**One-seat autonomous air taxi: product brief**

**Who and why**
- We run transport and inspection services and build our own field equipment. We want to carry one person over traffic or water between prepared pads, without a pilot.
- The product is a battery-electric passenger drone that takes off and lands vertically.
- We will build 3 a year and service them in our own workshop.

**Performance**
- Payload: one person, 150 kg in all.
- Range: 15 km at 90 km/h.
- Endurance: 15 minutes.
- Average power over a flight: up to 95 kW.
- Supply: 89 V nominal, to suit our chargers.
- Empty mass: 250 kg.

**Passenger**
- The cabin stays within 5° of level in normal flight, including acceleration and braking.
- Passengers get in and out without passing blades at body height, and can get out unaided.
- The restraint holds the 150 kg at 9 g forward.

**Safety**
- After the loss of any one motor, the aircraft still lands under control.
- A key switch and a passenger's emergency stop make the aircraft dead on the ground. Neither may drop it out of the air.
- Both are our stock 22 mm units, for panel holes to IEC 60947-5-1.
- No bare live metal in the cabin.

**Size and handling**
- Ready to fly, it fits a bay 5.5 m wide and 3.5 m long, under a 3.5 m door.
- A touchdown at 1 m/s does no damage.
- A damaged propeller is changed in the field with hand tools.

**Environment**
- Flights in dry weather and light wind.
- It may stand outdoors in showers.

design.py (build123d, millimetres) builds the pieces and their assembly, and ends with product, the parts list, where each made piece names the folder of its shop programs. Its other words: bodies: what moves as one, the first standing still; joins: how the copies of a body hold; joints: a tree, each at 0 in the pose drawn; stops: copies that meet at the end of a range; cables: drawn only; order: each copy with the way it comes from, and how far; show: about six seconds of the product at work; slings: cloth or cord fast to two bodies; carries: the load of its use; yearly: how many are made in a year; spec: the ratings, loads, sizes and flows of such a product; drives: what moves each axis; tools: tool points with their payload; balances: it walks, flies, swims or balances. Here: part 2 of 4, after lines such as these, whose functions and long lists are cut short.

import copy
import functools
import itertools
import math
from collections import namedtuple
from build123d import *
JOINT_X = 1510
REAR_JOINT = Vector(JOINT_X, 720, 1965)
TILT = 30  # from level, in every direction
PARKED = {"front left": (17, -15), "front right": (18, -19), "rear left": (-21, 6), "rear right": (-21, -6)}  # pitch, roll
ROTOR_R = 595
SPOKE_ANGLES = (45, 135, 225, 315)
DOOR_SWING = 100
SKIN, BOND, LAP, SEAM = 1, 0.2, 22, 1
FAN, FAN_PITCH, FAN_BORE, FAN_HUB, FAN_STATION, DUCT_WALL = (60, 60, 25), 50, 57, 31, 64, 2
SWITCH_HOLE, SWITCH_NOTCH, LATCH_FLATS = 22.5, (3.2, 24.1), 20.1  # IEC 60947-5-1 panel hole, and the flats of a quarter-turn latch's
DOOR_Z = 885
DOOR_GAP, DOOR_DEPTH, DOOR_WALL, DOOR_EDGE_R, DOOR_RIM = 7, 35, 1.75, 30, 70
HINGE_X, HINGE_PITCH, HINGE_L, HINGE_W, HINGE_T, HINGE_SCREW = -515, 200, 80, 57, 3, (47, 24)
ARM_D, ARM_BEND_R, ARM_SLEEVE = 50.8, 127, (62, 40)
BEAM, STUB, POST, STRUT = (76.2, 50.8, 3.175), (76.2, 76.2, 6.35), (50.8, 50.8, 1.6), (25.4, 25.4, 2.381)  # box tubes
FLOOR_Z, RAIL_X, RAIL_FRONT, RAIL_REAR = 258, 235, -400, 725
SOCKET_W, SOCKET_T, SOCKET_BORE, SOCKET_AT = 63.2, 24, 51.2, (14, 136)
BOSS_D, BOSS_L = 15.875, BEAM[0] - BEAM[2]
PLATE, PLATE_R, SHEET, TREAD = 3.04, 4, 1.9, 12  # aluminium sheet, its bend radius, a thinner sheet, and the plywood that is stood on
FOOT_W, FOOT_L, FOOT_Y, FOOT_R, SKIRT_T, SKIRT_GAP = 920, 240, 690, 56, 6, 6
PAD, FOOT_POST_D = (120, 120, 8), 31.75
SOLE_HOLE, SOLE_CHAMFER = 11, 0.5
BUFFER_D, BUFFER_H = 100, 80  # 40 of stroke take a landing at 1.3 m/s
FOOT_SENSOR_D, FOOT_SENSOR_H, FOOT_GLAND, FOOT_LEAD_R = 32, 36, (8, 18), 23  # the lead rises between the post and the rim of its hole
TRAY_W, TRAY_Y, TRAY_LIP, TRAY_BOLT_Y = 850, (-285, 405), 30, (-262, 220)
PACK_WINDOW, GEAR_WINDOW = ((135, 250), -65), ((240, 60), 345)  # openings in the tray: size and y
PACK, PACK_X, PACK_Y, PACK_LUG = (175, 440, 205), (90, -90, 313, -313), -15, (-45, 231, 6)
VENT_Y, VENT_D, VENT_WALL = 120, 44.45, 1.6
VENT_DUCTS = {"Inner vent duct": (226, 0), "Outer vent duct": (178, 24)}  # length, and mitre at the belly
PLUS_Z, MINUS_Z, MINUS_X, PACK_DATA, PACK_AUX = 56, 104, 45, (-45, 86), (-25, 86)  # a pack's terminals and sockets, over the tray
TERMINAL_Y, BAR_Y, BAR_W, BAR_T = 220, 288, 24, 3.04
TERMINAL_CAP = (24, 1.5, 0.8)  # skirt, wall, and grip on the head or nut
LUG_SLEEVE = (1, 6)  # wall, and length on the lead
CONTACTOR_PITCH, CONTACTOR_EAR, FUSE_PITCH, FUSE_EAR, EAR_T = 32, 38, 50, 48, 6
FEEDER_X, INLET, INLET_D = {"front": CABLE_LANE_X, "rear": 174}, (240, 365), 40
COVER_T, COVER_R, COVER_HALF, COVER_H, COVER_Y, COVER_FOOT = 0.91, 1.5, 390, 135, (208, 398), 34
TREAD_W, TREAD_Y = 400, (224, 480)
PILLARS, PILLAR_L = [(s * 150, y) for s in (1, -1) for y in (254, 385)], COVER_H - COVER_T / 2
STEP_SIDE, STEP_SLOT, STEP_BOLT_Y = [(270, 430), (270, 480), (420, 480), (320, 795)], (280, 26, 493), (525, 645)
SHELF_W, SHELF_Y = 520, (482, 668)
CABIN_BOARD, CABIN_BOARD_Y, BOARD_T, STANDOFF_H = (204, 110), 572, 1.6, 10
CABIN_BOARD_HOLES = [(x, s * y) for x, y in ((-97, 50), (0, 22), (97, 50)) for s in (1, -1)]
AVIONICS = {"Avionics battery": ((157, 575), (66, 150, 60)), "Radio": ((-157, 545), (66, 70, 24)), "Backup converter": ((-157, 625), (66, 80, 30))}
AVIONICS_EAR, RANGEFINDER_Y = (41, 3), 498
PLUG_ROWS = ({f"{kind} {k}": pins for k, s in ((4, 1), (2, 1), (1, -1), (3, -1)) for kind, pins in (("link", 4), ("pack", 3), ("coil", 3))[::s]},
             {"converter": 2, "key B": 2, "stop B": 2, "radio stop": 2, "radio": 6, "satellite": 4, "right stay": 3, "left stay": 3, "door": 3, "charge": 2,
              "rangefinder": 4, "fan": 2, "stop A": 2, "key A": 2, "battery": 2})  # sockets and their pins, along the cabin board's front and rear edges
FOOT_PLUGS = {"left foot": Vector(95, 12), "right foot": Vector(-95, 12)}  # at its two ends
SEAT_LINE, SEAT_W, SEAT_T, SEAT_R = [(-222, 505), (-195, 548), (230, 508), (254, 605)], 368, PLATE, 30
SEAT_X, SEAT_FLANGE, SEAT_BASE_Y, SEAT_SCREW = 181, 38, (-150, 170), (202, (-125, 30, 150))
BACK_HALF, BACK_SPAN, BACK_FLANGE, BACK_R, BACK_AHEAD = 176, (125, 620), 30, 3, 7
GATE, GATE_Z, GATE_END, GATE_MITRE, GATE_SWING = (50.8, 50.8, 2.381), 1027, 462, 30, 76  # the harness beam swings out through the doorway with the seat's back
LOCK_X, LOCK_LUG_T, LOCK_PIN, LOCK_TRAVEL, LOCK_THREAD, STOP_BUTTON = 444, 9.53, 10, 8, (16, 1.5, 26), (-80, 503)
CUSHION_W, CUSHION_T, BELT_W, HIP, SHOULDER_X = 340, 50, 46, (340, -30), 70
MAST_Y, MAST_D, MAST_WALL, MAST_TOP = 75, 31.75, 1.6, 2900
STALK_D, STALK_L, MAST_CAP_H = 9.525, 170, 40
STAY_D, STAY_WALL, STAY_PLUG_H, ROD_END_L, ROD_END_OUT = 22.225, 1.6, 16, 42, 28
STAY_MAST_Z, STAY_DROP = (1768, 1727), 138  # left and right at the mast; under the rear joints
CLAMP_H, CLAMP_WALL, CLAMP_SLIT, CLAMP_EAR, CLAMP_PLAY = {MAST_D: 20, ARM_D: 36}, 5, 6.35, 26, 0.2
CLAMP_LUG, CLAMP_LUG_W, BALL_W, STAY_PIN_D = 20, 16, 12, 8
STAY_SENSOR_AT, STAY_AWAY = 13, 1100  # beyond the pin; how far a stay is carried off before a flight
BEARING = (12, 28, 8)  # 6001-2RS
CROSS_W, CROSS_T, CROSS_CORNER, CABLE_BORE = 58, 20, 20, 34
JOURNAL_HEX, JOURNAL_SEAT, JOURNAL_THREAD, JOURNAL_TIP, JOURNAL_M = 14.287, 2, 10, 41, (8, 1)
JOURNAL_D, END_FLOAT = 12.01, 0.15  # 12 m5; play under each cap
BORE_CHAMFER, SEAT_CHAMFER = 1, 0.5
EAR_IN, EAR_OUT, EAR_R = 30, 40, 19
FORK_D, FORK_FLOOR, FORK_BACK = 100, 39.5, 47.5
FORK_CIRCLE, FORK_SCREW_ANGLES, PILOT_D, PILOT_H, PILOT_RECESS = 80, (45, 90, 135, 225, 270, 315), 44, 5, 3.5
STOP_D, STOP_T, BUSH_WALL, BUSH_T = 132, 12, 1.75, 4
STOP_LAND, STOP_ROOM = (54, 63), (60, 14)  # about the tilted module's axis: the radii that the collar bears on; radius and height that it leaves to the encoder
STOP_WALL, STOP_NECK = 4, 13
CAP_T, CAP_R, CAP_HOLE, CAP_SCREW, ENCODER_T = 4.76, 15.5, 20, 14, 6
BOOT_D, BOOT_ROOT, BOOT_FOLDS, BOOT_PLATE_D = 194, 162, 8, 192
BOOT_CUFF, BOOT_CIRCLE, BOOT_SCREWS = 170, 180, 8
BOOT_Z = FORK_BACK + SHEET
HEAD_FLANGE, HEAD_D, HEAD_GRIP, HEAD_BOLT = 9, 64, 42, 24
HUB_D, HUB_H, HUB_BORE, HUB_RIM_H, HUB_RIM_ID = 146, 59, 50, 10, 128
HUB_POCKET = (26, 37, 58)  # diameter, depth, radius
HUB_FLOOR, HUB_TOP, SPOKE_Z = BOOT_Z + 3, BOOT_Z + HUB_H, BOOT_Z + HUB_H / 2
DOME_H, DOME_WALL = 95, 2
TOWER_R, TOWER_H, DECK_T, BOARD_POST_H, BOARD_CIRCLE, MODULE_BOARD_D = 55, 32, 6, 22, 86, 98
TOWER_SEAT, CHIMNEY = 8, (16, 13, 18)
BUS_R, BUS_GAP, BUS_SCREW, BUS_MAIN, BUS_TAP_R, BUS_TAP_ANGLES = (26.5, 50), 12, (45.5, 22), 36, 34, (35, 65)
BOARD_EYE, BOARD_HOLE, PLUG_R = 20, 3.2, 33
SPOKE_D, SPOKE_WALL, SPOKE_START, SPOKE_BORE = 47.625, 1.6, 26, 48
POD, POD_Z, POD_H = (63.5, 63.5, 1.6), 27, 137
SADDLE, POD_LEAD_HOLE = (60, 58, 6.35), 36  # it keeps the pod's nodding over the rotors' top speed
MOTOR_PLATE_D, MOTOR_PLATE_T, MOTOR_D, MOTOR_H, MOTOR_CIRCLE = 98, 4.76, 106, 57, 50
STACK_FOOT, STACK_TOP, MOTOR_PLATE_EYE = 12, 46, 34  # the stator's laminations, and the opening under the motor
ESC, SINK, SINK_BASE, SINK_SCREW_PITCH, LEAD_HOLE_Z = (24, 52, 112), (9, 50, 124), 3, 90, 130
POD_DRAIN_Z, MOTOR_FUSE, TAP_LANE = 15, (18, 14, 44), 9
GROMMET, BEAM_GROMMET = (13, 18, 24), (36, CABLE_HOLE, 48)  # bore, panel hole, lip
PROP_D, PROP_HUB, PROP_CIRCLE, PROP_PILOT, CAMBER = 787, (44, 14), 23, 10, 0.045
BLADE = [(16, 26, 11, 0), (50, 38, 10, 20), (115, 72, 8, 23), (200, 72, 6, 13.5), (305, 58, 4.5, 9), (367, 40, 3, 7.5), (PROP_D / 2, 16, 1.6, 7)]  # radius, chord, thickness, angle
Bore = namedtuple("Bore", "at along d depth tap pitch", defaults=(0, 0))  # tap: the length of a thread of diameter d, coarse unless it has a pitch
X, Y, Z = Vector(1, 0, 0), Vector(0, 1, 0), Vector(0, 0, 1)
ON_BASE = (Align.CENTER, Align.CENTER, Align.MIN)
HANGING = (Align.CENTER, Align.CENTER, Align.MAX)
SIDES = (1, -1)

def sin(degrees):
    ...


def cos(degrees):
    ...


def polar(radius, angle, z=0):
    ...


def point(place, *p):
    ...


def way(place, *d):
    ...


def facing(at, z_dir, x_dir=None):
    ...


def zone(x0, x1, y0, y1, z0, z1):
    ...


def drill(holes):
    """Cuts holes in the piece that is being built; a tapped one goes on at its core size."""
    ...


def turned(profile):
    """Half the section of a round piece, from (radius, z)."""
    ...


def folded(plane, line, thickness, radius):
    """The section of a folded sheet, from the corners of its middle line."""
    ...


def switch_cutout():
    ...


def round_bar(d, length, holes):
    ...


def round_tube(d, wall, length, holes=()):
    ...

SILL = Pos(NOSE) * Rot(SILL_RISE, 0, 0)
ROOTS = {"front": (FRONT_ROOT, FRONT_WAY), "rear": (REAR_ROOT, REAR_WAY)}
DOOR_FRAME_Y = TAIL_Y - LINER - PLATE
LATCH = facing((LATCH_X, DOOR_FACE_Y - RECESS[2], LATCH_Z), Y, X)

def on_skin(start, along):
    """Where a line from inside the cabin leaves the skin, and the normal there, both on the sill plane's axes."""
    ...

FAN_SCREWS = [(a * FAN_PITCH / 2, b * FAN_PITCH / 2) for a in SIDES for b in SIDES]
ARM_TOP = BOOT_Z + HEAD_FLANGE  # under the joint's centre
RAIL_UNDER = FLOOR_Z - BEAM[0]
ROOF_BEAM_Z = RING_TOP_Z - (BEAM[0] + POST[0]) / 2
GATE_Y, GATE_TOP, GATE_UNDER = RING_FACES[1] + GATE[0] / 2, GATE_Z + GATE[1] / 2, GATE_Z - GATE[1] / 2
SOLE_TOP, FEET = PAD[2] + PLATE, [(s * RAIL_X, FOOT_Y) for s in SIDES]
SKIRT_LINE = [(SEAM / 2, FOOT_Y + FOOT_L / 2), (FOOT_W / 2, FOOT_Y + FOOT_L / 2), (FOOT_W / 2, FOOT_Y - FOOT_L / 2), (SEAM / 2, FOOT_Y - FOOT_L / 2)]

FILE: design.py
def sole_outline():
    with BuildSketch() as outline:
        RectangleRounded(FOOT_W + 8, FOOT_L + 8, FOOT_R + 4)
        RectangleRounded(340, 190, 40, mode=Mode.SUBTRACT)  # the openings drain the foot
        with GridLocations(735, 0, 2, 1):
            RectangleRounded(135, 190, 40, mode=Mode.SUBTRACT)
    return outline.sketch


def sole_blank():
    with BuildSketch() as blank:
        add(sole_outline())
        with GridLocations(2 * RAIL_X, 0, 2, 1):
            Circle(SOLE_HOLE / 2, mode=Mode.SUBTRACT)
    return blank.sketch


def make_sole_plate():
    with BuildPart() as sole:
        extrude(sole_blank(), amount=PLATE)
        chamfer([e for e in sole.edges().filter_by(Plane.XY) if not e.is_closed], SOLE_CHAMFER)
    return sole.part


def make_sole_pad():
    with BuildPart() as pad:
        with BuildSketch():
            RectangleRounded(*PAD[:2], 30)
            Circle(13, mode=Mode.SUBTRACT)
        extrude(amount=PAD[2])
    return pad.part


def skirt_stations():
    """Along the skirt's middle line: place, outward direction, and height up to the belly."""
    r = FOOT_R + SKIRT_T / 2
    x, y = FOOT_W / 2 - r, FOOT_L / 2 - r
    half = [(Vector(SEAM / 2 + (x - SEAM / 2) * k / 8, y + r), 90) for k in range(8)] + [(Vector(x, y) + polar(r, a), a) for a in range(90, -1, -10)]
    stations = []
    for p, angle in half + [(Vector(p.X, -p.Y), -a) for p, a in half[::-1]]:
        p += Vector(0, FOOT_Y, SOLE_TOP)
        belly = point(SILL, on_skin(p - polar(SKIRT_T / 2, angle, -DOOR_Z), -Z)[0]).Z
        stations.append((p, angle, round(belly - SOLE_TOP - SKIRT_GAP)))
    return stations


def make_left_foot_skirt():  # firm foam, which folds when the buffers give
    with BuildPart() as skirt:
        for p, angle, height in skirt_stations():
            with BuildSketch(Plane(p - Z, polar(1, angle), polar(1, angle - 90))):
                Rectangle(SKIRT_T + 4, height + 1, align=(Align.CENTER, Align.MIN))
        loft(ruled=True)
        extrude(folded(Plane.XY.offset(SOLE_TOP), SKIRT_LINE, SKIRT_T, FOOT_R), amount=500, dir=Z, mode=Mode.INTERSECT)
    return skirt.part


def make_right_foot_skirt():
    return mirror(make_left_foot_skirt(), Plane.YZ)


# ======== Tray, floor and seat

DECK_Z = FLOOR_Z + PLATE
TRAY_LINE = [(TRAY_Y[0], DECK_Z + TRAY_LIP), (TRAY_Y[0], FLOOR_Z + PLATE / 2), (TRAY_Y[1], FLOOR_Z + PLATE / 2), (TRAY_Y[1], DECK_Z + TRAY_LIP)]
CORNERS = [(end, side) for end in ROOTS for side in SIDES]  # in the order of PARKED
PACK_FACE_Y, CONTACTOR_Y = PACK_Y + PACK[1] / 2, BAR_Y - CONTACTOR_PITCH / 2
PACK_SCREWS = [(x + s * PACK_LUG[0], PACK_Y + s * PACK_LUG[1]) for x in PACK_X for s in SIDES]
FEEDERS = [(side * FEEDER_X[end], Rot(0, 0, -90 if end == "front" else 90)) for end, side in CORNERS]  # where each module's leads leave the bars, and which way
FUSES = [Pos(x, BAR_Y, DECK_Z) * turn * Pos(FUSE_PITCH / 2, 0) for x, turn in FEEDERS]
GEAR_SCREWS = [*((x + s * CONTACTOR_EAR, y) for x, y in [*((x, CONTACTOR_Y) for x in PACK_X), INLET] for s in SIDES),
               *(tuple(point(fuse, s * FUSE_EAR, 0))[:2] for fuse in FUSES for s in SIDES)]
SEAT_SCREWS = [(s * SEAT_SCREW[0], y) for s in SIDES for y in SEAT_SCREW[1]]
COVER_SCREWS = [(s * (COVER_HALF + 22), y) for s in SIDES for y in (COVER_Y[0] + 20, COVER_Y[1] - 20)]
TRAY_NUTS = PACK_SCREWS + GEAR_SCREWS + SEAT_SCREWS + COVER_SCREWS
TRAY_BOLTS, STEP_BOLTS = ([(s * RAIL_X, y) for s in SIDES for y in ys] for ys in (TRAY_BOLT_Y, STEP_BOLT_Y))
COVER_LINE = [(s * x, DECK_Z + z) for s in SIDES for x, z in [(COVER_HALF + COVER_FOOT, COVER_T / 2), (COVER_HALF, COVER_T / 2), (COVER_HALF, COVER_H)][::s]]
SHELF_Z = RAIL_UNDER - SHEET
BOARD_SCREWS = [(x, CABIN_BOARD_Y + y) for x, y in CABIN_BOARD_HOLES]
AVIONICS_SCREWS = [(x + s * AVIONICS_EAR[0], y) for (x, y), _ in AVIONICS.values() for s in SIDES]
RANGEFINDER_SCREWS = [(s * 18, RANGEFINDER_Y) for s in SIDES]
SHELF_CABLE_HOLE, AERIAL = (50, RANGEFINDER_Y), (-50, RANGEFINDER_Y)


def plug_row(row, y):
    edges = list(itertools.accumulate((2.5 * pins + 5 for pins in row.values()), initial=0))
    return {name: Vector((a + b - edges[-1]) / 2, y) for name, a, b in zip(row, edges, edges[1:])}


CABIN_PLUGS = plug_row(PLUG_ROWS[0], 10 - CABIN_BOARD[1] / 2) | plug_row(PLUG_ROWS[1], CABIN_BOARD[1] / 2 - 10) | FOOT_PLUGS


def make_battery_tray():
    with BuildPart() as tray:
        extrude(folded(Plane.YZ, TRAY_LINE, PLATE, PLATE_R), amount=TRAY_W / 2, both=True)
        drill([Bore((x, y, FLOOR_Z), Z, d, PLATE) for places, d in ((TRAY_NUTS, 8.7), (TRAY_BOLTS, 9), (PILLARS, 6.6)) for x, y in places])
        drill([Bore((x, VENT_Y, FLOOR_Z), Z, VENT_D + BOND, PLATE) for x in PACK_X])
        with BuildSketch(Plane.XY.offset(FLOOR_Z)):  # they let the cabin's air reach packs and switchgear from below
            for (size, y), xs in ((PACK_WINDOW, PACK_X), (GEAR_WINDOW, [0])):
                with Locations(*((x, y) for x in xs)):
                    RectangleRounded(*size, 20)
        extrude(amount=PLATE, mode=Mode.SUBTRACT)
    return tray.part


def copper_bar(*holes):
    with BuildPart() as bar:
        with BuildSketch():
            with Locations(((min(holes) + max(holes)) / 2, 0)):
                RectangleRounded(max(holes) - min(holes) + BAR_W, BAR_W, 4)
            with Locations(*((x, 0) for x in holes)):
                Circle(4.5, mode=Mode.SUBTRACT)
        extrude(amount=BAR_T)
    return bar.part


def make_pack_link():
    return copper_bar(0, BAR_Y - CONTACTOR_PITCH - TERMINAL_Y)


def make_plus_bar():  # every pack feeds every module
    return copper_bar(*PACK_X, *(x for x, _ in FEEDERS), INLET[0])


def make_minus_bar():
    return copper_bar(*(x + MINUS_X for x in PACK_X), *(x for x, _ in FEEDERS), INLET[0])


def make_power_cover():
    with BuildPart() as cover:
        extrude(folded(Plane.XZ.offset(-COVER_Y[0]), COVER_LINE, COVER_T, COVER_R), amount=COVER_Y[1] - COVER_Y[0], dir=Y)
        with BuildSketch(Plane.XY.offset(DECK_Z)):
            for places, d in ((COVER_SCREWS + PILLARS, 7), ([INLET], INLET_D + 2), ([(0, COVER_Y[0])], 40)):
                with Locations(*places):
                    Circle(d / 2)
        extrude(amount=COVER_H + COVER_T, mode=Mode.SUBTRACT)
    return cover.part


TREAD_HOLES = [Bore((x, y, 0), Z, 6.6, TREAD + 3) for x, y in PILLARS]


def make_cover_tread():  # the passenger steps on it
    with BuildPart() as tread:
        with BuildSketch():
            with Locations((0, sum(TREAD_Y) / 2)):
                RectangleRounded(TREAD_W, TREAD_Y[1] - TREAD_Y[0], 15)
        extrude(amount=TREAD)
        drill(TREAD_HOLES)
    return tread.part


def vent_duct(name):  # leads a failing pack's gas out through the belly
    length, mitre = VENT_DUCTS[name]
    with BuildPart() as duct:
        with BuildSketch():
            Circle(VENT_D / 2)
            Circle(VENT_D / 2 - VENT_WALL, mode=Mode.SUBTRACT)
        extrude(amount=-length - VENT_D)
        split(bisect_by=Plane((0, 0, -length), z_dir=(-sin(mitre), 0, cos(mitre))))
    return duct.part


def make_inner_vent_duct():
    return vent_duct("Inner vent duct")


def make_outer_vent_duct():
    return vent_duct("Outer vent duct")


PILLAR_HOLES = [Bore((0, 0, 0), Z, 6, 20, 16), Bore((0, 0, PILLAR_L), -Z, 6, 20, 16)]


def make_cover_pillar():
    return round_bar(BOSS_D, PILLAR_L, PILLAR_HOLES)


STEP_HOLES = [Bore((x, y, 0), Z, 9, TREAD + 4) for x, y in STEP_BOLTS]


def make_entry_floor():  # leaves less than a shoe's width to the skin
    with BuildPart() as floor:
        with BuildSketch() as outline:
            Polygon(*STEP_SIDE, *((-x, y) for x, y in STEP_SIDE[::-1]), align=None)
            fillet(outline.vertices(), 15)
            with Locations((0, STEP_SLOT[2] + STEP_SLOT[1] / 2)):  # open to the front: the floor lifts out with the cables in place
                RectangleRounded(STEP_SLOT[0], 120, 8, align=(Align.CENTER, Align.MAX), mode=Mode.SUBTRACT)
        extrude(amount=TREAD)
        drill(STEP_HOLES)
    return floor.part


def make_avionics_shelf():
    with BuildPart() as shelf:
        with BuildSketch():
            with Locations((0, sum(SHELF_Y) / 2)):
                RectangleRounded(SHELF_W, SHELF_Y[1] - SHELF_Y[0], 10)
            for places, d in ((STEP_BOLTS, 9), (BOARD_SCREWS, 4.2), (AVIONICS_SCREWS, 5.4), (RANGEFINDER_SCREWS, 4.5), ([SHELF_CABLE_HOLE], GROMMET[1]), ([AERIAL], 8.3)):
                with Locations(*places):
                    Circle(d / 2, mode=Mode.SUBTRACT)
        extrude(amount=SHEET)
    return shelf.part


def seat_face(leg):
    """The top of the seat pan (1) or the front of its back (2), from the start of that leg; y runs along it."""
    a, b = (Vector(0, *p) for p in SEAT_LINE[leg:leg + 2])
    return facing(a, X.cross(b - a), X) * Pos(0, 0, SEAT_T / 2)


BACK = seat_face(2) * Pos(0, 0, BACK_AHEAD)
LAP_ANCHORS = [seat_face(1) * facing((s * (SEAT_X + PLATE), *HIP), X * s) for s in SIDES]
SHOULDER_ANCHORS = [Pos(s * SHOULDER_X, GATE_Y, GATE_TOP) for s in SIDES]
BACK_LINE = [(s * (BACK_HALF - SHEET / 2), z) for s in SIDES for z in (-BACK_FLANGE, -SHEET / 2)[::s]]


def make_seat_pan():
    with BuildPart() as pan:
        extrude(folded(Plane.YZ, SEAT_LINE, SEAT_T, SEAT_R), amount=SEAT_W / 2, both=True)
    return pan.part


def make_seat_back():
    beam, rim = BACK.inverse() * Pos(0, GATE_Y, GATE_Z), GATE[0] / 2 + 11
    round_beam = [(p.Y, p.Z) for p in (point(beam, 0, rim, s * rim) for s in (-1, 1))]
    with BuildPart() as back:
        extrude(folded(Plane.XZ.offset(-BACK_SPAN[0]), BACK_LINE, SHEET, BACK_R), amount=BACK_SPAN[1] - BACK_SPAN[0], dir=Y)
        for x in (BACK_HALF - SHEET, -BACK_HALF):  # the cheeks reach back round the harness beam
            with BuildSketch(Plane.YZ.offset(x)) as cheek:
                Polygon((BACK_SPAN[0], -BACK_FLANGE), *round_beam, (BACK_SPAN[1], -BACK_FLANGE), align=None)
                fillet(cheek.vertices().sort_by(Axis.Y)[:2], 12)
            extrude(amount=SHEET, dir=X)
        with Locations(beam):
            Box(SEAT_W, GATE[0] + 0.3, GATE[1] + 0.3, mode=Mode.SUBTRACT)
        drill([Bore((-SEAT_X, along, -20 - d / 2), X, d, 2 * SEAT_X) for along, d in ((345, 70), (460, 110))])
    return back.part


SEAT_SIDE_LINE = [(SEAT_X + SEAT_FLANGE, DECK_Z + PLATE / 2), (SEAT_X + PLATE / 2, DECK_Z + PLATE / 2), (SEAT_X + PLATE / 2, DECK_Z + 30)]
BUTTON = facing((-SEAT_X - PLATE, *STOP_BUTTON), -X, -Z)


def make_left_seat_side():
    under = [point(seat_face(leg), 0, along, -SEAT_T - off) for leg, along, off in ((1, 35, 0), (1, 390, 0), (1, 430, 8), (2, 40, 0), (2, 90, 0), (2, 90, 25), (2, -25, 25))]
    waist = DECK_Z + COVER_H + 20
    with BuildPart() as side:
        extrude(folded(Plane.XZ.offset(-SEAT_BASE_Y[0]), SEAT_SIDE_LINE, PLATE, PLATE_R), amount=SEAT_BASE_Y[1] - SEAT_BASE_Y[0], dir=Y)
        with BuildSketch(Plane.YZ.offset(SEAT_X)):
            Polygon((SEAT_BASE_Y[0], DECK_Z + 20), (SEAT_BASE_Y[1], DECK_Z + 20), (SEAT_BASE_Y[1], waist), *((p.Y, p.Z) for p in under[::-1]), align=None)
            with Locations((sum(SEAT_BASE_Y) / 2, waist - 20)), GridLocations(165, 0, 2, 1):
                Circle(55, mode=Mode.SUBTRACT)
        extrude(amount=PLATE, dir=X)
        drill([Bore((SEAT_SCREW[0], y, DECK_Z), Z, 6.6, PLATE) for y in SEAT_SCREW[1]])
        drill([Bore(point(seat_face(1), SEAT_X, *HIP), X, 8.3, PLATE)])
    return side.part


def make_right_seat_side():
    blank = mirror(make_left_seat_side(), Plane.YZ)
    with BuildPart() as side:
        add(blank)
        extrude(switch_cutout().moved(BUTTON), amount=-PLATE, mode=Mode.SUBTRACT)
    return side.part


# ======== Mast and stays

MAST_FOOT = ROOF_BEAM_Z - POST[0] / 2
MAST_HOLES = [Bore((18, 0, POST[0] / 2), -X, 6.2, 38)]


def plug_profile(d, wall, bore, head, spigot):
    """A plug that is bonded into a tube's end, which lies at z = 0."""
    inner = round(d / 2 - wall - 0.08, 2)
    return [(bore / 2, -spigot), (inner - 0.6, -spigot), (inner, 0.6 - spigot), (inner, 0), (d / 2, 0), (d / 2, 4), (bore / 2 + 4, head), (bore / 2, head)]


MAST_CAP_PROFILE = plug_profile(MAST_D, MAST_WALL, 9.7, MAST_CAP_H, 25)
STAY_PLUG_PROFILE = plug_profile(STAY_D, STAY_WALL, 8, STAY_PLUG_H, 20)


def clamp_lug(d):
    return d / 2 + CLAMP_LUG


def stay_clamps(side):
    """The middles of a stay's clamps, on the mast and on the arm; x points along the stay in plan."""
    mast, arm = Vector(0, MAST_Y), Vector(side * JOINT_X, REAR_JOINT.Y)
    return facing(mast + Z * STAY_MAST_Z[side < 0], Z, arm - mast), facing(arm + Z * (REAR_JOINT.Z - STAY_DROP), Z, mast - arm)


def stay_ends(side):
    """The balls of a stay, ahead of the clamps' lugs; z points along their pins, the way that the stay comes off."""
    ahead = way(stay_clamps(side)[0], -Y * side)
    return [facing(point(clamp, clamp_lug(d), 0) + ahead * (CLAMP_LUG_W + BALL_W) / 2, ahead, way(clamp, X)) for clamp, d in zip(stay_clamps(side), CLAMP_H)]


STAY_L = round((stay_ends(1)[1].position - stay_ends(1)[0].position).length - 2 * (ROD_END_OUT + STAY_PLUG_H))


def make_mast():
    return round_tube(MAST_D, MAST_WALL, MAST_TOP - MAST_FOOT, MAST_HOLES)


def make_antenna_stalk():
    return round_tube(STALK_D, MAST_WALL, STALK_L)


def make_stay():
    return round_tube(STAY_D, STAY_WALL, STAY_L)


def make_mast_cap():
    with BuildPart() as cap:
        revolve(turned(MAST_CAP_PROFILE))
    return cap.part


def make_stay_plug():  # tapped M8 for the rod end
    with BuildPart() as plug:
        revolve(turned(STAY_PLUG_PROFILE))
    return plug.part

def clamp_outline(d):
    with BuildSketch() as outline:
        Circle(d / 2 + CLAMP_WALL)
        RectangleRounded(clamp_lug(d) + 9 + STAY_SENSOR_AT * (d == MAST_D), CLAMP_LUG_W, 3, align=(Align.MIN, Align.CENTER))
        RectangleRounded(clamp_lug(d) + 2, CLAMP_EAR, 3, align=(Align.MAX, Align.CENTER))
        fillet([v for v in outline.vertices() if abs(math.hypot(v.X, v.Y) - d / 2 - CLAMP_WALL) < 0.01], 6)
    return outline.sketch


def clamp_holes(d):
    """For the pinch screw, the stay's pin and, on the mast, the stay's sensor."""
    x, z = 5 - clamp_lug(d), CLAMP_H[d] / 2
    sensor = Bore((clamp_lug(d) + STAY_SENSOR_AT, CLAMP_LUG_W / 2, z), -Y, 8, CLAMP_LUG_W + 6, CLAMP_LUG_W + 3, 1)
    return [Bore((x, CLAMP_EAR / 2, z), -Y, 6.6, CLAMP_EAR / 2), Bore((x, -CLAMP_EAR / 2, z), Y, 6, CLAMP_EAR / 2 + 4, CLAMP_EAR / 2),
            Bore((clamp_lug(d), CLAMP_LUG_W / 2, z), -Y, STAY_PIN_D + 0.1, CLAMP_LUG_W + 4), *[sensor] * (d == MAST_D)]


def slit_collar(d):
    with BuildPart() as clamp:
        extrude(clamp_outline(d), amount=CLAMP_H[d])
        Hole((d + CLAMP_PLAY) / 2)
        Box(d + CLAMP_LUG, CLAMP_SLIT, 2 * CLAMP_H[d], align=(Align.MAX, Align.CENTER, Align.CENTER), mode=Mode.SUBTRACT)
        drill(clamp_holes(d))
    return clamp.part


def make_mast_clamp():
    return slit_collar(MAST_D)


def make_arm_clamp():
    return slit_collar(ARM_D)


# ======== Universal joint: arm head, fork, cross, journal and stop collar are built about the joint's centre

FORK_SCREWS = [polar(FORK_CIRCLE / 2, a) for a in FORK_SCREW_ANGLES]
UPPER_FORK = Rot(0, 0, 90) * Rot(180, 0, 0)
HUB_SCREWS = [point(UPPER_FORK, p) for p in FORK_SCREWS]
CAP_SCREWS = [(s * CAP_SCREW, -CAP_SCREW) for s in SIDES]
EARS = [facing((s * EAR_OUT, 0, 0), X * s, Y * s) for s in SIDES]  # each ear's outer face; z points out along the axis
HEAD_BORE = SOCKET_BORE
HEAD_PROFILE = [(HEAD_BORE / 2 + 1, -ARM_TOP - HEAD_GRIP), (HEAD_D / 2 - 2, -ARM_TOP - HEAD_GRIP), (HEAD_D / 2, 2 - ARM_TOP - HEAD_GRIP), (HEAD_D / 2, -ARM_TOP - 2),
                (HEAD_D / 2 + 2, -ARM_TOP), (FORK_D / 2, -ARM_TOP), (FORK_D / 2, -BOOT_Z), (PILOT_D / 2 - 0.05, -BOOT_Z), (PILOT_D / 2 - 0.05, PILOT_H - BOOT_Z - 0.6),
                (PILOT_D / 2 - 0.65, PILOT_H - BOOT_Z), (CABLE_BORE / 2 + 1, PILOT_H - BOOT_Z), (CABLE_BORE / 2, PILOT_H - BOOT_Z - 1), (CABLE_BORE / 2, -BOOT_Z),
                (ARM_D / 2 - 3, -ARM_TOP), (HEAD_BORE / 2, -ARM_TOP), (HEAD_BORE / 2, 1 - ARM_TOP - HEAD_GRIP)]
HEAD_HOLES = [Bore((s * HEAD_D / 2, 0, -ARM_TOP - HEAD_BOLT), -X * s, 6, 13, 10) for s in SIDES]  # two screws reach into the arm's wall and back up the bond
BOOT_RING_SCREWS = [polar(BOOT_CIRCLE / 2, 360 * (k + 0.5) / BOOT_SCREWS) for k in range(BOOT_SCREWS)]


def make_arm_head():
    with BuildPart() as head:
        revolve(turned(HEAD_PROFILE))
        drill(head_holes())
    return head.part


def head_holes():
    return [*HEAD_HOLES, *(Bore(p - Z * BOOT_Z, -Z, 6.6, HEAD_FLANGE + 3) for p in FORK_SCREWS)]


def boot_plate(rim_screws=()):
    with BuildPart() as plate:
        with BuildSketch():
            Circle(BOOT_PLATE_D / 2)
            Circle(PILOT_D / 2 + 0.15, mode=Mode.SUBTRACT)
            with Locations(*FORK_SCREWS):
                Circle(3.3, mode=Mode.SUBTRACT)
        extrude(amount=SHEET)
        drill([Bore(p, Z, 3.2, SHEET) for p in rim_screws])
    return plate.part


def make_boot_plate():
    return boot_plate()


def make_lower_boot_plate():
    return boot_plate(BOOT_RING_SCREWS)


def make_boot_ring():  # holds the bellows' cuff down on the lower plate
    return round_tube(BOOT_PLATE_D, (BOOT_PLATE_D - BOOT_CUFF) / 2 + 0.5, SHEET, [Bore(p, Z, 2.4, SHEET) for p in BOOT_RING_SCREWS])


def make_fork():  # the same piece under and over the cross
    with BuildPart() as fork:
        with BuildSketch(Plane.XY.offset(-FORK_BACK)):
            Circle(FORK_D / 2)
            Circle(CABLE_BORE / 2, mode=Mode.SUBTRACT)
        extrude(amount=FORK_BACK - FORK_FLOOR)
        for ear in EARS:
            with BuildSketch(Plane(ear)):
                Circle(EAR_R)
                Rectangle(2 * EAR_R, FORK_FLOOR, align=(Align.CENTER, Align.MAX))
                Circle(BEARING[1] / 2, mode=Mode.SUBTRACT)
            extrude(amount=EAR_IN - EAR_OUT)
        chamfer([e for e in fork.edges().filter_by(GeomType.CIRCLE) if abs(e.radius - BEARING[1] / 2) < 0.01 and abs(e.arc_center.X) > EAR_OUT - 1], SEAT_CHAMFER)
        drill([Bore((0, 0, -FORK_BACK), Z, PILOT_D, PILOT_RECESS), *(Bore(p - Z * FORK_FLOOR, -Z, 6, 12, 12) for p in FORK_SCREWS)])
        drill([Bore(point(ear, *p), way(ear, -Z), 3, 11, 11) for ear in EARS for p in CAP_SCREWS])
    return fork.part


def cross_outline():
    with BuildSketch() as outline:
        Rectangle(CROSS_W, CROSS_W)
        chamfer(outline.vertices(), CROSS_CORNER)
    return outline.sketch


def make_cross():  # hollow, so that the leads pass through the joint's centre
    with BuildPart() as cross:
        extrude(cross_outline(), amount=CROSS_T / 2, both=True)
        Hole(CABLE_BORE / 2)
        chamfer(cross.edges().filter_by(GeomType.CIRCLE), BORE_CHAMFER)
        for d, depth in ((BEARING[0], JOURNAL_SEAT + 0.5), (JOURNAL_M[0], 16)):  # a seat and an M8 x 1 thread for each journal
            drill([Bore(polar(CROSS_W / 2, a), polar(-1, a), d, depth) for a in (0, 90, 180, 270)])
    return cross.part


JOURNAL_COLLAR = (CROSS_W / 2, EAR_OUT - END_FLOAT - BEARING[2])
JOURNAL_END = CROSS_W / 2 - JOURNAL_SEAT - JOURNAL_THREAD
JOURNAL_PIN = [(JOURNAL_D / 2 - 0.4, JOURNAL_TIP), (JOURNAL_D / 2, JOURNAL_TIP - 0.8), (JOURNAL_D / 2, JOURNAL_COLLAR[1])]
JOURNAL_STUD = [(JOURNAL_M[0] / 2 - 0.7, JOURNAL_END), (JOURNAL_M[0] / 2, JOURNAL_END + 0.7), (JOURNAL_M[0] / 2, CROSS_W / 2 - JOURNAL_SEAT),
                (BEARING[0] / 2 - 0.02, CROSS_W / 2 - JOURNAL_SEAT), (BEARING[0] / 2 - 0.02, CROSS_W / 2)]
JOURNAL_RELIEF, JOURNAL_KEY = (6.5, 1.85), (4, 5.5, 8)  # the hexagon socket: key, depth, drilled depth
MAGNET, MAGNET_SEAT = (6, 3), (6.1, 0.5)  # the seat is shallow, so that the steel doesn't short the magnet's field


def make_journal():  # screws out with its bearing
    with BuildPart() as journal:
        revolve(turned([(0, JOURNAL_END), *JOURNAL_STUD, *JOURNAL_PIN[::-1], (0, JOURNAL_TIP)]))
        with BuildSketch(Plane.XY.offset(JOURNAL_COLLAR[0])):
            RegularPolygon(JOURNAL_HEX / 2, 6, major_radius=False)
        extrude(amount=JOURNAL_COLLAR[1] - JOURNAL_COLLAR[0])
        with BuildSketch(Plane.XY.offset(CROSS_W / 2 - JOURNAL_SEAT)):
            Circle(6)
            Circle(JOURNAL_RELIEF[0] / 2, mode=Mode.SUBTRACT)
        extrude(amount=-JOURNAL_RELIEF[1], mode=Mode.SUBTRACT)
        drill([Bore((0, 0, JOURNAL_TIP), -Z, *size) for size in (MAGNET_SEAT, JOURNAL_KEY[::2])])
        with BuildSketch(Plane.XY.offset(JOURNAL_TIP)):
            RegularPolygon(JOURNAL_KEY[0] / 2 + 0.03, 6, major_radius=False)
        extrude(amount=-JOURNAL_KEY[1], mode=Mode.SUBTRACT)
    return journal.part


def make_magnet():  # its poles lie across the journal, for the encoder
    return round_bar(*MAGNET, ())


def cap_outline(radius):
    with BuildSketch() as outline:
        Circle(radius)
        with Locations((0, -CAP_SCREW + 2)):
            RectangleRounded(2 * EAR_R, 14, 4)
    return outline.sketch


CAP_HOLES = [Bore((x, y, 0), Z, 3.4, 8) for x, y in CAP_SCREWS]


def make_bearing_cap():
    with BuildPart() as cap:
        extrude(cap_outline(CAP_R), amount=CAP_T)
        Hole(CAP_HOLE / 2)
        drill(CAP_HOLES)
    return cap.part


def make_stop_ring():  # 80 Shore A, round the upper fork; it lands on the stop collar at full tilt
    with BuildPart() as ring:
        with BuildSketch():
            Circle(STOP_D / 2)
            Circle(FORK_D / 2 + 0.5, mode=Mode.SUBTRACT)
        extrude(amount=STOP_T)
    return ring.part


def make_stop_collar():  # round the lower fork, inside the bellows; its rim lies flat on the stop ring, whichever way the module leans
    def tilted(radius, height):
        return radius * cos(TILT) + height * sin(TILT), height * cos(TILT) - radius * sin(TILT)

    bore, neck = FORK_D / 2 + 0.2, STOP_NECK - FORK_BACK
    rim = [tilted(radius, FORK_BACK - STOP_T) for radius in STOP_LAND]
    with BuildPart() as collar:
        revolve(turned([(bore, -FORK_BACK), (bore, neck), tilted(*STOP_ROOM), *rim, (bore + STOP_WALL, neck), (bore + STOP_WALL, -FORK_BACK)]))
    return collar.part


def make_cable_bush():  # lines the fork's bore, where the leads flex
    return round_tube(CABLE_BORE - 0.1, BUSH_WALL, BUSH_T)


def make_cross_liner():  # keeps the leads off the steel
    with BuildPart() as liner:
        Cylinder(CABLE_BORE / 2 - 0.1, CROSS_T + 2)
        Hole(CABLE_BORE / 2 - BUSH_WALL)
        fillet(liner.edges().filter_by(GeomType.CIRCLE).group_by(SortBy.RADIUS)[0], 1.2)
    return liner.part


# ======== Module: hub, spokes and pods

RIM_D = HUB_D - 2 * DOME_WALL - 0.4
HUB_PROFILE = [(CABLE_BORE / 2 + 1, BOOT_Z - PILOT_H), (PILOT_D / 2 - 0.65, BOOT_Z - PILOT_H), (PILOT_D / 2 - 0.05, BOOT_Z - PILOT_H + 0.6), (PILOT_D / 2 - 0.05, BOOT_Z),
               (HUB_D / 2, BOOT_Z), (HUB_D / 2, HUB_TOP), (RIM_D / 2, HUB_TOP), (RIM_D / 2, HUB_TOP + HUB_RIM_H - 1), (RIM_D / 2 - 1, HUB_TOP + HUB_RIM_H),
               (HUB_RIM_ID / 2, HUB_TOP + HUB_RIM_H), (HUB_RIM_ID / 2, HUB_TOP), (HUB_BORE / 2 + 4, HUB_TOP), (HUB_BORE / 2, HUB_TOP - 4), (HUB_BORE / 2, HUB_FLOOR),
               (CABLE_BORE / 2 + 1, HUB_FLOOR), (CABLE_BORE / 2, HUB_FLOOR - 1), (CABLE_BORE / 2, BOOT_Z - PILOT_H + 1)]
TOWER_SCREWS = [polar(TOWER_R, a) for a in (0, 90, 180, 270)]
DOME_SCREW_Z = HUB_TOP + HUB_RIM_H / 2
DECK_TOP = HUB_TOP + TOWER_H
BOARD_POSTS = [polar(BOARD_CIRCLE / 2, a) for a in SPOKE_ANGLES]
BUS_SIDES = [Rot(0, 0, a) for a in (0, 180)]
BUS_SCREWS = [polar(BUS_SCREW[0], a + s * BUS_SCREW[1]) for a in (0, 180) for s in SIDES]
BUS_TAPS = [Rot(0, 0, s * a) * Pos(BUS_TAP_R, 0) for s in SIDES for a in BUS_TAP_ANGLES]


def hub_holes():
    """Sockets for the spokes; four of the six fork screws pin them."""
    return [*(Bore(polar(HUB_D / 2, a, SPOKE_Z), polar(-1, a), SPOKE_BORE, HUB_D / 2) for a in SPOKE_ANGLES),
            *(Bore(p + Z * HUB_TOP, -Z, 6.4, HUB_H + 4) for p in HUB_SCREWS),
            *(Bore(p + Z * HUB_TOP, -Z, 4, 12, 10) for p in TOWER_SCREWS),
            *(Bore(polar(HUB_POCKET[2], a + 45, BOOT_Z), Z, *HUB_POCKET[:2]) for a in SPOKE_ANGLES),
            *(Bore(polar(RIM_D / 2, a, DOME_SCREW_Z), polar(-1, a), 4, 12, 9) for a in SPOKE_ANGLES)]


def make_hub():
    with BuildPart() as hub:
        revolve(turned(HUB_PROFILE))
        for hole in hub_holes():
            drill([hole])
    return hub.part


def make_dome():
    r = HUB_D / 2
    with BuildPart() as dome:
        for radius, mode in ((r, Mode.ADD), (r - DOME_WALL, Mode.SUBTRACT)):
            with BuildSketch(Plane.XZ):
                with BuildLine():
                    Polyline((0, DOME_H - r + radius), (0, 0), (radius, 0), (radius, DOME_H - r))
                    CenterArc((0, DOME_H - r), radius, 0, 90)
                make_face()
            revolve(mode=mode)
        drill([Bore(polar(r, a, HUB_RIM_H / 2), polar(-1, a), 4.5, 5) for a in SPOKE_ANGLES])
    return dome.part


def make_hub_tower():  # carries the board; its wall parts the two bus plates, and the signal cables rise in its chimney
    with BuildPart() as tower:
        with BuildSketch(Plane.XY.offset(TOWER_H)):
            Circle(TOWER_R)
            Circle(BUS_MAIN + 6, mode=Mode.SUBTRACT)
        extrude(amount=-DECK_T)
        with BuildSketch(Plane.XY.offset(TOWER_H)):
            Rectangle(3, 2 * BUS_R[1])
            Circle(CHIMNEY[0] / 2)
            Circle(CHIMNEY[1] / 2, mode=Mode.SUBTRACT)
        extrude(amount=CHIMNEY[2], both=True)
        with Locations(*TOWER_SCREWS):
            Cylinder(6, TOWER_H, align=ON_BASE)
        with Locations(*(p + Z * (TOWER_H - DECK_T) for p in BOARD_POSTS)):
            Cylinder(3.5, BOARD_POST_H + DECK_T, align=ON_BASE)
        with Locations(*(p + Z * TOWER_H for p in BUS_SCREWS)):
            Cylinder(4, 12, align=HANGING)
        drill([Bore(p + Z * TOWER_SEAT, Z, 8, TOWER_H) for p in TOWER_SCREWS])
        drill([*(Bore(p, Z, 4.5, TOWER_H) for p in TOWER_SCREWS), *(Bore(p, Z, 2.3, TOWER_H) for p in BUS_SCREWS),
               *(Bore(p + Z * (TOWER_H + BOARD_POST_H), -Z, 2.3, 10) for p in BOARD_POSTS)])
    return tower.part


def make_bus_plate():  # one 50 mm2 lug and four of 16 mm2 are bolted to it; two of the tower's posts locate it
    with BuildPart() as plate:
        with BuildSketch():
            Circle(BUS_R[1])
            Circle(BUS_R[0], mode=Mode.SUBTRACT)
            split(bisect_by=Plane.YZ.offset(BUS_GAP / 2))
            for places, d in (([(BUS_MAIN, 0)], 8.7), (BUS_TAPS, 6.4), (BOARD_POSTS[::3], 7.4), (BUS_SCREWS[:2], 3.4)):
                with Locations(*places):
                    Circle(d / 2, mode=Mode.SUBTRACT)
        extrude(amount=BAR_T)
    return plate.part


def make_module_board():  # secondary controller with its inertial unit
    with BuildPart() as board:
        with BuildSketch():
            Circle(MODULE_BOARD_D / 2)
            Circle(BOARD_EYE / 2, mode=Mode.SUBTRACT)
            with Locations(*BOARD_POSTS):
                Circle(BOARD_HOLE / 2, mode=Mode.SUBTRACT)
        extrude(amount=BOARD_T)
    return board.part


def make_cabin_board():  # primary controller, with the contactors' drivers
    with BuildPart() as board:
        with BuildSketch():
            Rectangle(*CABIN_BOARD)
            with Locations(*CABIN_BOARD_HOLES):
                Circle(BOARD_HOLE / 2, mode=Mode.SUBTRACT)
        extrude(amount=BOARD_T)
    return board.part


SPOKE_L = ROTOR_R - POD[0] / 2 - SADDLE[2] - SPOKE_START
SPOKE_HOLES = [Bore((26, 0, FORK_CIRCLE / 2 - SPOKE_START), -X, 6.4, 54)]
SINK_Z, ESC_FACE = POD_H / 2 + 2, POD[0] / 2 - POD[2] - ESC[0]
SINK_SCREW_Z = [SINK_Z + s * SINK_SCREW_PITCH / 2 for s in SIDES]
POD_HOLES = [Bore((-POD[0] / 2, 0, SPOKE_Z - POD_Z), X, POD_LEAD_HOLE, 16), Bore((-POD[0] / 2, 0, LEAD_HOLE_Z - POD_Z), X, GROMMET[1], 10),
             *(Bore((POD[0] / 2, 0, z), -X, 4.5, 6) for z in SINK_SCREW_Z), Bore((-POD[0] / 2, 0, POD_DRAIN_Z), X, 4.5, 6)]
MOTOR_SCREWS = [polar(MOTOR_CIRCLE / 2, a) for a in SPOKE_ANGLES]
MOTOR_PLATE_HOLES = [Bore(p, Z, 5.5, MOTOR_PLATE_T + 3) for p in MOTOR_SCREWS]
PROP_SCREWS = [polar(PROP_CIRCLE / 2, a) for a in SPOKE_ANGLES]
SINK_FINS = (-24, -18, -12, -6, 6, 12, 18, 24)
SINK_OUTLINE = [(0, -SINK[1] / 2), *[p for y in SINK_FINS for p in ((SINK_BASE, y - 1), (SINK[0], y - 1), (SINK[0], y + 1), (SINK_BASE, y + 1))][1:-1], (0, SINK[1] / 2)]
SINK_HOLES = [Bore((0, 0, s * SINK_SCREW_PITCH / 2), X, 4.5, 6) for s in SIDES]


def make_spoke():
    return round_tube(SPOKE_D, SPOKE_WALL, SPOKE_L, SPOKE_HOLES)


def make_pod():
    with BuildPart() as pod:
        with BuildSketch():
            Rectangle(*POD[:2])
            Rectangle(POD[0] - 2 * POD[2], POD[1] - 2 * POD[2], mode=Mode.SUBTRACT)
        extrude(amount=POD_H)
        drill(POD_HOLES)
    return pod.part


def make_pod_saddle():  # welded all round, it leads the spoke's moment into the pod's side walls
    return cased(SADDLE, 4, [Bore((0, 0, 0), Z, POD_LEAD_HOLE, SADDLE[2])])


def make_motor_plate():
    with BuildPart() as plate:
        with BuildSketch():
            Circle(MOTOR_PLATE_D / 2)
            Circle(MOTOR_PLATE_EYE / 2, mode=Mode.SUBTRACT)
        extrude(amount=MOTOR_PLATE_T)
        drill(MOTOR_PLATE_HOLES)
    return plate.part


def make_heat_sink():
    with BuildPart() as sink:
        with BuildSketch():
            Polygon(*SINK_OUTLINE, align=None)
        extrude(amount=SINK[2] / 2, both=True)
        drill(SINK_HOLES)
    return sink.part


def make_propeller_plate():
    with BuildPart() as plate:
        with BuildSketch():
            Circle(PROP_HUB[0] / 2 - 3)
            with Locations(*PROP_SCREWS):
                Circle(2.25, mode=Mode.SUBTRACT)
        extrude(amount=PLATE)
    return plate.part


def make_propeller_adapter():
    return round_tube(PROP_HUB[0], (PROP_HUB[0] - PROP_PILOT - 0.2) / 2, PLATE, [Bore(p, Z, 4.5, PLATE) for p in PROP_SCREWS])


# ======== Bought units

def bellows(module):
    """Sewn disc bellows, bent to the module's lean; its end discs are fast to the two plates."""
    up = way(Rot(*PARKED[module], 0), Z)
    lean, steps = up.get_angle(Z), 2 * BOOT_FOLDS

    def ring(share, radius):
        normal = Vector(sin(lean * share), 0, cos(lean * share))
        centre = -Z * (FORK_BACK * (1 - share) ** 2) + Vector(sin(lean), 0, cos(lean)) * (FORK_BACK * share**2)
        return Wire.make_circle(radius, Plane(centre, Y, normal))

    folds = [(k / steps, (BOOT_ROOT if k % 2 else BOOT_D) / 2) for k in range(1, steps)]
    outer, inner = ([ring(0, BOOT_CUFF / 2 - 3 * cloth), *(ring(share, radius - cloth) for share, radius in folds), ring(1, BOOT_PLATE_D / 2 - 1 - 3 * cloth)] for cloth in (0, 3))
    walls = [Face.make_surface_from_curves(a.edge(), b.edge()) for rings in (outer, inner) for a, b in zip(rings, rings[1:])]
    with BuildPart() as boot:
        add(Solid(Shell([*walls, *(Face(outer[k], [inner[k]]) for k in (0, -1))])))
    return boot.part


def make_front_left_bellows():
    return bellows("front left")


def make_front_right_bellows():
    return bellows("front right")


def make_rear_bellows():
    return bellows("rear left")


STATOR_HOLES = [Bore(p, Z, 5, 11) for p in MOTOR_SCREWS]
ROTOR_HOLES = [Bore(p + Z * MOTOR_H, -Z, 4, 11) for p in PROP_SCREWS]
ESC_HOLES = [Bore((ESC[0] / 2, 0, ESC[2] / 2 + s * SINK_SCREW_PITCH / 2), -X, 4, 9) for s in SIDES]
RANGEFINDER_HOLES = [Bore((x, 0, 0), -Z, 4, 9) for x, _ in RANGEFINDER_SCREWS]


def make_motor_stator():
    with BuildPart() as stator:
        revolve(turned([(7.55, 0), (43, 0), (50, 5), (50, 8), (35, 8), (35, STACK_FOOT), (47.5, STACK_FOOT), (47.5, STACK_TOP), (7.55, STACK_TOP)]))
        with Locations((0, 0, STACK_FOOT)), PolarLocations(44, 24):
            Box(12, 2.5, STACK_TOP - STACK_FOOT, align=ON_BASE, mode=Mode.SUBTRACT)
        with Locations((-MOTOR_D / 2 + 6, 0, 4.5)):  # where the three leads leave
            Box(14, 20, 7)
        drill(STATOR_HOLES)
    return stator.part


def make_motor_rotor():
    r, shoulder, roof, top = MOTOR_D / 2, STACK_TOP + 0.05, STACK_TOP + 3, MOTOR_H - 4
    with BuildPart() as rotor:
        revolve(turned([(0, 1), (7.5, 1), (7.5, shoulder), (17, shoulder), (17, roof), (48, roof), (48, 9.5), (r, 9.5), (r, top - 3), (r - 3, top), (18, top), (18, MOTOR_H),
                        (PROP_PILOT / 2, MOTOR_H), (PROP_PILOT / 2, MOTOR_H + 8), (0, MOTOR_H + 8)]))
        drill([*(Bore(polar(34, a, roof - 1), Z, 20, 6) for a in range(0, 360, 45)), *ROTOR_HOLES])
    return rotor.part


def make_ccw_propeller():
    with BuildPart() as propeller:
        for radius, chord, thick, angle in BLADE:
            with BuildSketch(Plane.YZ.offset(radius)):
                with BuildLine():
                    nose, tail = polar(chord * 0.45, angle), polar(-chord * 0.55, angle)
                    ThreePointArc(nose, polar(CAMBER * chord + thick / 2, angle + 90), tail)
                    ThreePointArc(tail, polar(CAMBER * chord - thick / 2, angle + 90), nose)
                make_face()
        blade = loft()
        add(blade.rotate(Axis.Z, 180))
        Cylinder(PROP_HUB[0] / 2, PROP_HUB[1])
        drill([Bore(p - Z * 10, Z, d, 20) for p, d in [(Vector(), PROP_PILOT + 0.1), *((p, 4.2) for p in PROP_SCREWS)]])
    return propeller.part


def make_cw_propeller():
    return mirror(make_ccw_propeller(), Plane.XZ)


def cased(size, radius, holes=()):
    with BuildPart() as case:
        with BuildSketch():
            RectangleRounded(*size[:2], radius)
        extrude(amount=size[2])
        drill(holes)
    return case.part


def make_speed_controller():
    return cased(ESC, 2, ESC_HOLES)


def make_motor_fuse():  # on the speed controller's plus input
    return cased(MOTOR_FUSE, 2)


def end_plug(w, h, wall):
    with BuildPart() as plug:
        Box(w, h, 3, align=HANGING)
        chamfer(plug.edges().group_by(Axis.Z)[0], 1.5)
        with BuildSketch():
            RectangleRounded(w - 2 * wall, h - 2 * wall, 3)
            offset(amount=-2, mode=Mode.SUBTRACT)
        extrude(amount=12)
    return plug.part


def grommet(bore, hole, lip, panel):
    with BuildPart() as ring:
        revolve(turned([(bore / 2, 2), (lip / 2, 2), (lip / 2, 0), (hole / 2, 0), (hole / 2, -panel), (lip / 2 - 1, -panel), (hole / 2, -panel - 2), (bore / 2, -panel - 2)]))
    return ring.part


def make_bearing_inner_ring():
    return round_tube(17.1, (17.1 - BEARING[0]) / 2, BEARING[2])


def make_bearing_outer_ring():
    return round_tube(BEARING[1], (BEARING[1] - 17.7) / 2, BEARING[2])


def make_encoder():  # reads the magnet in the journal's end
    with BuildPart() as encoder:
        extrude(cap_outline(12), amount=ENCODER_T)
        drill(CAP_HOLES)
    return encoder.part


PACK_TERMINALS = [Bore((x, TERMINAL_Y - PACK_Y, z), -Z, 8, 15) for x, z in ((0, PLUS_Z), (MINUS_X, MINUS_Z))]
FUSE_TERMINALS = [Bore((s * FUSE_PITCH / 2, 0, PLUS_Z), -Z, 8, 15) for s in SIDES]
CONTACTOR_TERMINALS = [Bore((0, s * CONTACTOR_PITCH / 2, PLUS_Z), -Z, 8, 15) for s in SIDES]


def make_battery_pack():
    with BuildPart() as pack:
        add(cased(PACK, 8))
        with BuildSketch():
            with Locations(*((s * PACK_LUG[0], s * PACK_LUG[1]) for s in SIDES)):
                RectangleRounded(32, 30, 4)
                Circle(3.3, mode=Mode.SUBTRACT)
        extrude(amount=PACK_LUG[2])
        with Locations(*(terminal.at for terminal in PACK_TERMINALS)):
            Box(BAR_W + 4, 32, 24, align=HANGING)
        drill(PACK_TERMINALS)
        with BuildSketch(Plane.XZ.offset(-PACK[1] / 2)):  # keyed sockets
            with Locations(PACK_DATA, PACK_AUX):
                Circle(7)
        extrude(amount=-4)
        with BuildSketch():  # the burst disc's spigot
            with Locations((0, VENT_Y - PACK_Y)):
                Circle(VENT_D / 2 - VENT_WALL - 0.2)
                Circle(VENT_D / 2 - 4, mode=Mode.SUBTRACT)
        extrude(amount=-18)
    return pack.part


def gear_foot(ear, thickness=EAR_T, hole=6.6):
    return cased((2 * ear + 16, 24, thickness), 6, [Bore((s * ear, 0, 0), Z, hole, 8) for s in SIDES])


def switchgear(body, ear, terminals):
    with BuildPart() as unit:
        add([gear_foot(ear), body])
        with Locations(*(terminal.at for terminal in terminals)):
            Cylinder(9, 4, align=HANGING)
        drill(terminals)
    return unit.part


def make_fuse():  # in its holder
    return switchgear(cased((FUSE_PITCH + 26, 28, PLUS_Z - 2), 5), FUSE_EAR, FUSE_TERMINALS)


def make_contactor():
    return switchgear(round_bar(56, PLUS_Z - 2, ()), CONTACTOR_EAR, CONTACTOR_TERMINALS)


def make_charge_inlet():  # stands through the power cover, beside the tread; its cap is drawn shut
    with BuildPart() as inlet:
        add(gear_foot(CONTACTOR_EAR))
        Cylinder(INLET_D / 2, COVER_H + TREAD, align=ON_BASE)
        chamfer(inlet.edges().sort_by(Axis.Z)[-1], 3)
    return inlet.part


def cable_lug(lug):  # drawn crimped, without its sleeve
    with BuildPart() as part:
        with BuildSketch():
            Circle(lug.eye / 2)
            Rectangle(lug.reach, lug.barrel - 1, align=(Align.MAX if lug.drop else Align.MIN, Align.CENTER))
            Circle(lug.hole / 2, mode=Mode.SUBTRACT)
        extrude(amount=lug.palm)
        if lug.drop:
            with Locations((-lug.reach, 0, lug.palm)):
                Cylinder(lug.barrel / 2, lug.drop + lug.palm, align=HANGING)
        else:
            with BuildSketch(Plane((lug.reach, 0, lug.barrel / 2), Y, X)):
                RegularPolygon(lug.barrel / 2, 6, major_radius=False)
            extrude(amount=-0.6 * lug.reach)
    return part.part


def lug_sleeve(lug, lead):  # from the terminal cap's skirt to the lead; over the palm it is drawn before shrinking, as it slides on
    wall, grip = LUG_SLEEVE
    start, end = TERMINAL_CAP[0] / 2 + BOND, lug.reach + grip
    with BuildPart() as sleeve:
        with BuildSketch(Plane((start, 0, lug.barrel / 2), Y, X)):
            RectangleRounded(lug.barrel / cos(30) + 2 * wall, lug.barrel + 2 * wall, 3)
        extrude(amount=end - start)
        with BuildSketch(Plane((lug.reach, 0, lug.barrel / 2), Y, X)):
            RegularPolygon(lug.barrel / 2, 6, major_radius=False)
            with Locations((0, (lug.palm - lug.barrel) / 2)):
                Rectangle(lug.barrel - 1, lug.palm)
        extrude(amount=start - lug.reach - 1, mode=Mode.SUBTRACT)
        drill([Bore((end, 0, lug.barrel / 2), -X, lead, grip + 1)])
    return sleeve.part


def avionics_unit(name):
    with BuildPart() as unit:
        add([gear_foot(*AVIONICS_EAR, 4.5), cased(AVIONICS[name][1], 5)])
    return unit.part


def make_aerial():  # hangs inside the plastic belly, with the shelf as its ground plane
    return round_part([(0, -70), (4, -70), (7, -10), (7, 0), (4, 0), (4, 10), (0, 10)])


def make_cabin_fan():  # its rotor is drawn fast to the frame, with flat blades
    with BuildPart() as fan:
        add(cased(FAN, 4, [Bore((0, 0, 0), Z, FAN_BORE, FAN[2]), *(Bore((x, y, 0), Z, 4.3, FAN[2]) for x, y in FAN_SCREWS)]))
        Cylinder(FAN_HUB / 2, FAN[2], align=ON_BASE)
        with Locations((0, 0, FAN[2])), PolarLocations((FAN_HUB + FAN_BORE) / 4, 3):
            Box(15, 4, 3, align=HANGING)
        with Locations((0, 0, 10)), PolarLocations(20, 7):
            Box(13, 20, 1.2, rotation=(50, 0, 0))
    return fan.part


BUFFER_STUD, BUFFER_HOLE = Bore((0, 0, BUFFER_H), Z, 10, 22), Bore((0, 0, 0), Z, 10, 15)


def make_foot_buffer():
    r = BUFFER_STUD.d / 2
    return round_part([(0, BUFFER_HOLE.depth), (r, BUFFER_HOLE.depth), (r, 0), (BUFFER_D / 2, 0), (BUFFER_D / 2, BUFFER_H), (r, BUFFER_H),
                       (r, BUFFER_H + BUFFER_STUD.depth), (0, BUFFER_H + BUFFER_STUD.depth)])


FOOT_SENSOR_STUD, FOOT_SENSOR_HOLE = Bore((0, 0, FOOT_SENSOR_H), Z, BUFFER_STUD.d, BUFFER_STUD.depth), Bore((0, 0, 0), Z, BUFFER_STUD.d, BUFFER_STUD.depth + 2)


def make_foot_sensor():  # between buffer and post, it tells whether the aircraft stands on the ground
    with BuildPart() as sensor:
        Cylinder(FOOT_SENSOR_D / 2, FOOT_SENSOR_H, align=ON_BASE)
        Cylinder(FOOT_SENSOR_STUD.d / 2, FOOT_SENSOR_H + FOOT_SENSOR_STUD.depth, align=ON_BASE)
        chamfer(sensor.edges().sort_by(Axis.Z)[-1], BORE_CHAMFER)
        with BuildSketch(Plane.XY.offset(FOOT_SENSOR_H / 2)):
            SlotCenterPoint((FOOT_SENSOR_D / 2, 0), (FOOT_LEAD_R, 0), FOOT_GLAND[0])
        extrude(amount=FOOT_GLAND[1] / 2, both=True)
        drill([FOOT_SENSOR_HOLE])
    return sensor.part


def make_rangefinder():  # looks down through the belly
    with BuildPart() as sensor:
        Box(48, 30, 20, align=HANGING)
        Cylinder(11, 45, align=HANGING)
        drill(RANGEFINDER_HOLES)
    return sensor.part


def make_satellite_receiver():
    with BuildPart() as puck:
        revolve(turned([(STALK_D / 2 + 0.05, -12), (8, -12), (12, 2), (25, 4), (25, 12), (20, 17), (0, 17), (0, 0), (STALK_D / 2 + 0.05, 0)]))
    return puck.part


def cushion(length):
    with BuildPart() as pad:
        add(cased((CUSHION_W, length, CUSHION_T), 40))
        fillet(pad.edges().group_by(Axis.Z)[-1], 18)
    return pad.part


def make_lap_belt():  # with the rotary buckle that takes the shoulder straps
    over, edge = CUSHION_T + 1.5, SEAT_X + PLATE + 1
    with BuildPart() as belt:
        line = [(s * edge, z) for s in SIDES for z in (HIP[1] - 16, over)[::s]]
        extrude(folded(Plane.XZ.offset(-HIP[0]), line, 2, 14), amount=BELT_W / 2, both=True)
        with Locations((0, HIP[0], over)):
            Cylinder(32, 16, align=ON_BASE)
        drill([Bore((-edge - 1, *HIP), X, 8.5, 2 * edge + 2)])
    return belt.part


def make_shoulder_strap():
    back, top, over = SHOULDER_ANCHORS[0].inverse() * BACK, BACK_SPAN[1] + 2, CUSHION_T + 1.5
    line = [(p.Y, p.Z) for p in (point(back, 0, *corner) for corner in ((top, -4), (top, over), (320, over)))]
    with BuildPart() as strap:
        extrude(folded(Plane.YZ, [(18, 1), (-GATE[0] / 2, 1), *line], 2, 4), amount=BELT_W / 2, both=True)
        Hole(4.25)
    return strap.part


HINGE_KNUCKLE = 6  # radius; the pin lies in the plane of the door's back

def make_hinge_fixed_leaf():
    with BuildPart() as leaf:
        with BuildSketch():
            with Locations((0, -DOOR_GAP)):
                Rectangle(HINGE_W, HINGE_T, align=Align.MIN)
            Circle(HINGE_KNUCKLE)
            Polygon((0, 0), polar(12, DOOR_SWING), polar(12, DOOR_SWING + 25), polar(5, DOOR_SWING + 100), align=None)  # the stop
        extrude(amount=HINGE_L / 2, both=True)
        Cylinder(HINGE_KNUCKLE + 0.2, HINGE_L / 2 + 0.2, mode=Mode.SUBTRACT)
        with Locations((0, 8 - HINGE_T)):
            Box(30, 16, HINGE_L / 2 + 0.2, mode=Mode.SUBTRACT)
        Hole(3)
        with Locations(*(facing((HINGE_SCREW[0], HINGE_T - DOOR_GAP, s * HINGE_SCREW[1]), Y) for s in SIDES)):
            CounterSinkHole(2.75, 5.6, 5, 90)
    return leaf.part


def make_hinge_moving_leaf():
    with BuildPart() as leaf:
        Cylinder(HINGE_KNUCKLE, HINGE_L / 2)
        add([zone(0, 10, -HINGE_T, 0, -HINGE_L / 4, HINGE_L / 4), zone(HINGE_KNUCKLE + 0.5, HINGE_W, -HINGE_T, 0, -HINGE_L / 2, HINGE_L / 2)])
        Hole(3.04)
        with Locations(*(facing((HINGE_SCREW[0], -HINGE_T, s * HINGE_SCREW[1]), -Y) for s in SIDES)):
            CounterSinkHole(2.75, 5.6, 5, 90)
    return leaf.part


def make_hinge_pin():
    return round_part([(0, -HINGE_L / 2), (2.4, -HINGE_L / 2), (3, 1 - HINGE_L / 2), (3, HINGE_L / 2), (5, HINGE_L / 2), (4, HINGE_L / 2 + 3), (0, HINGE_L / 2 + 3)])


LATCH_GRIP, LATCH_LUG = LATCH.position.Y - DOOR_FRAME_Y, 45
HANDLE_HOLES = [Bore((0, 0, -LATCH_GRIP - 4), Z, 5, 12)]


def round_part(profile):
    with BuildPart() as part:
        revolve(turned(profile))
    return part.part


def make_latch_housing():
    with BuildPart() as housing:
        revolve(turned([(5.05, 3), (14, 3), (14, 0), (11, 0), (11, 0.1 - LATCH_GRIP), (5.05, 0.1 - LATCH_GRIP)]))
        revolve(turned([(4, 0), (9, 0), (9, 3), (4, 3)]), revolution_arc=90 + LATCH_LUG, mode=Mode.SUBTRACT)
        with GridLocations(LATCH_FLATS - 0.1 + 4, 0, 2, 1):
            Box(4, SWITCH_HOLE, LATCH_GRIP, align=HANGING, mode=Mode.SUBTRACT)
    return housing.part
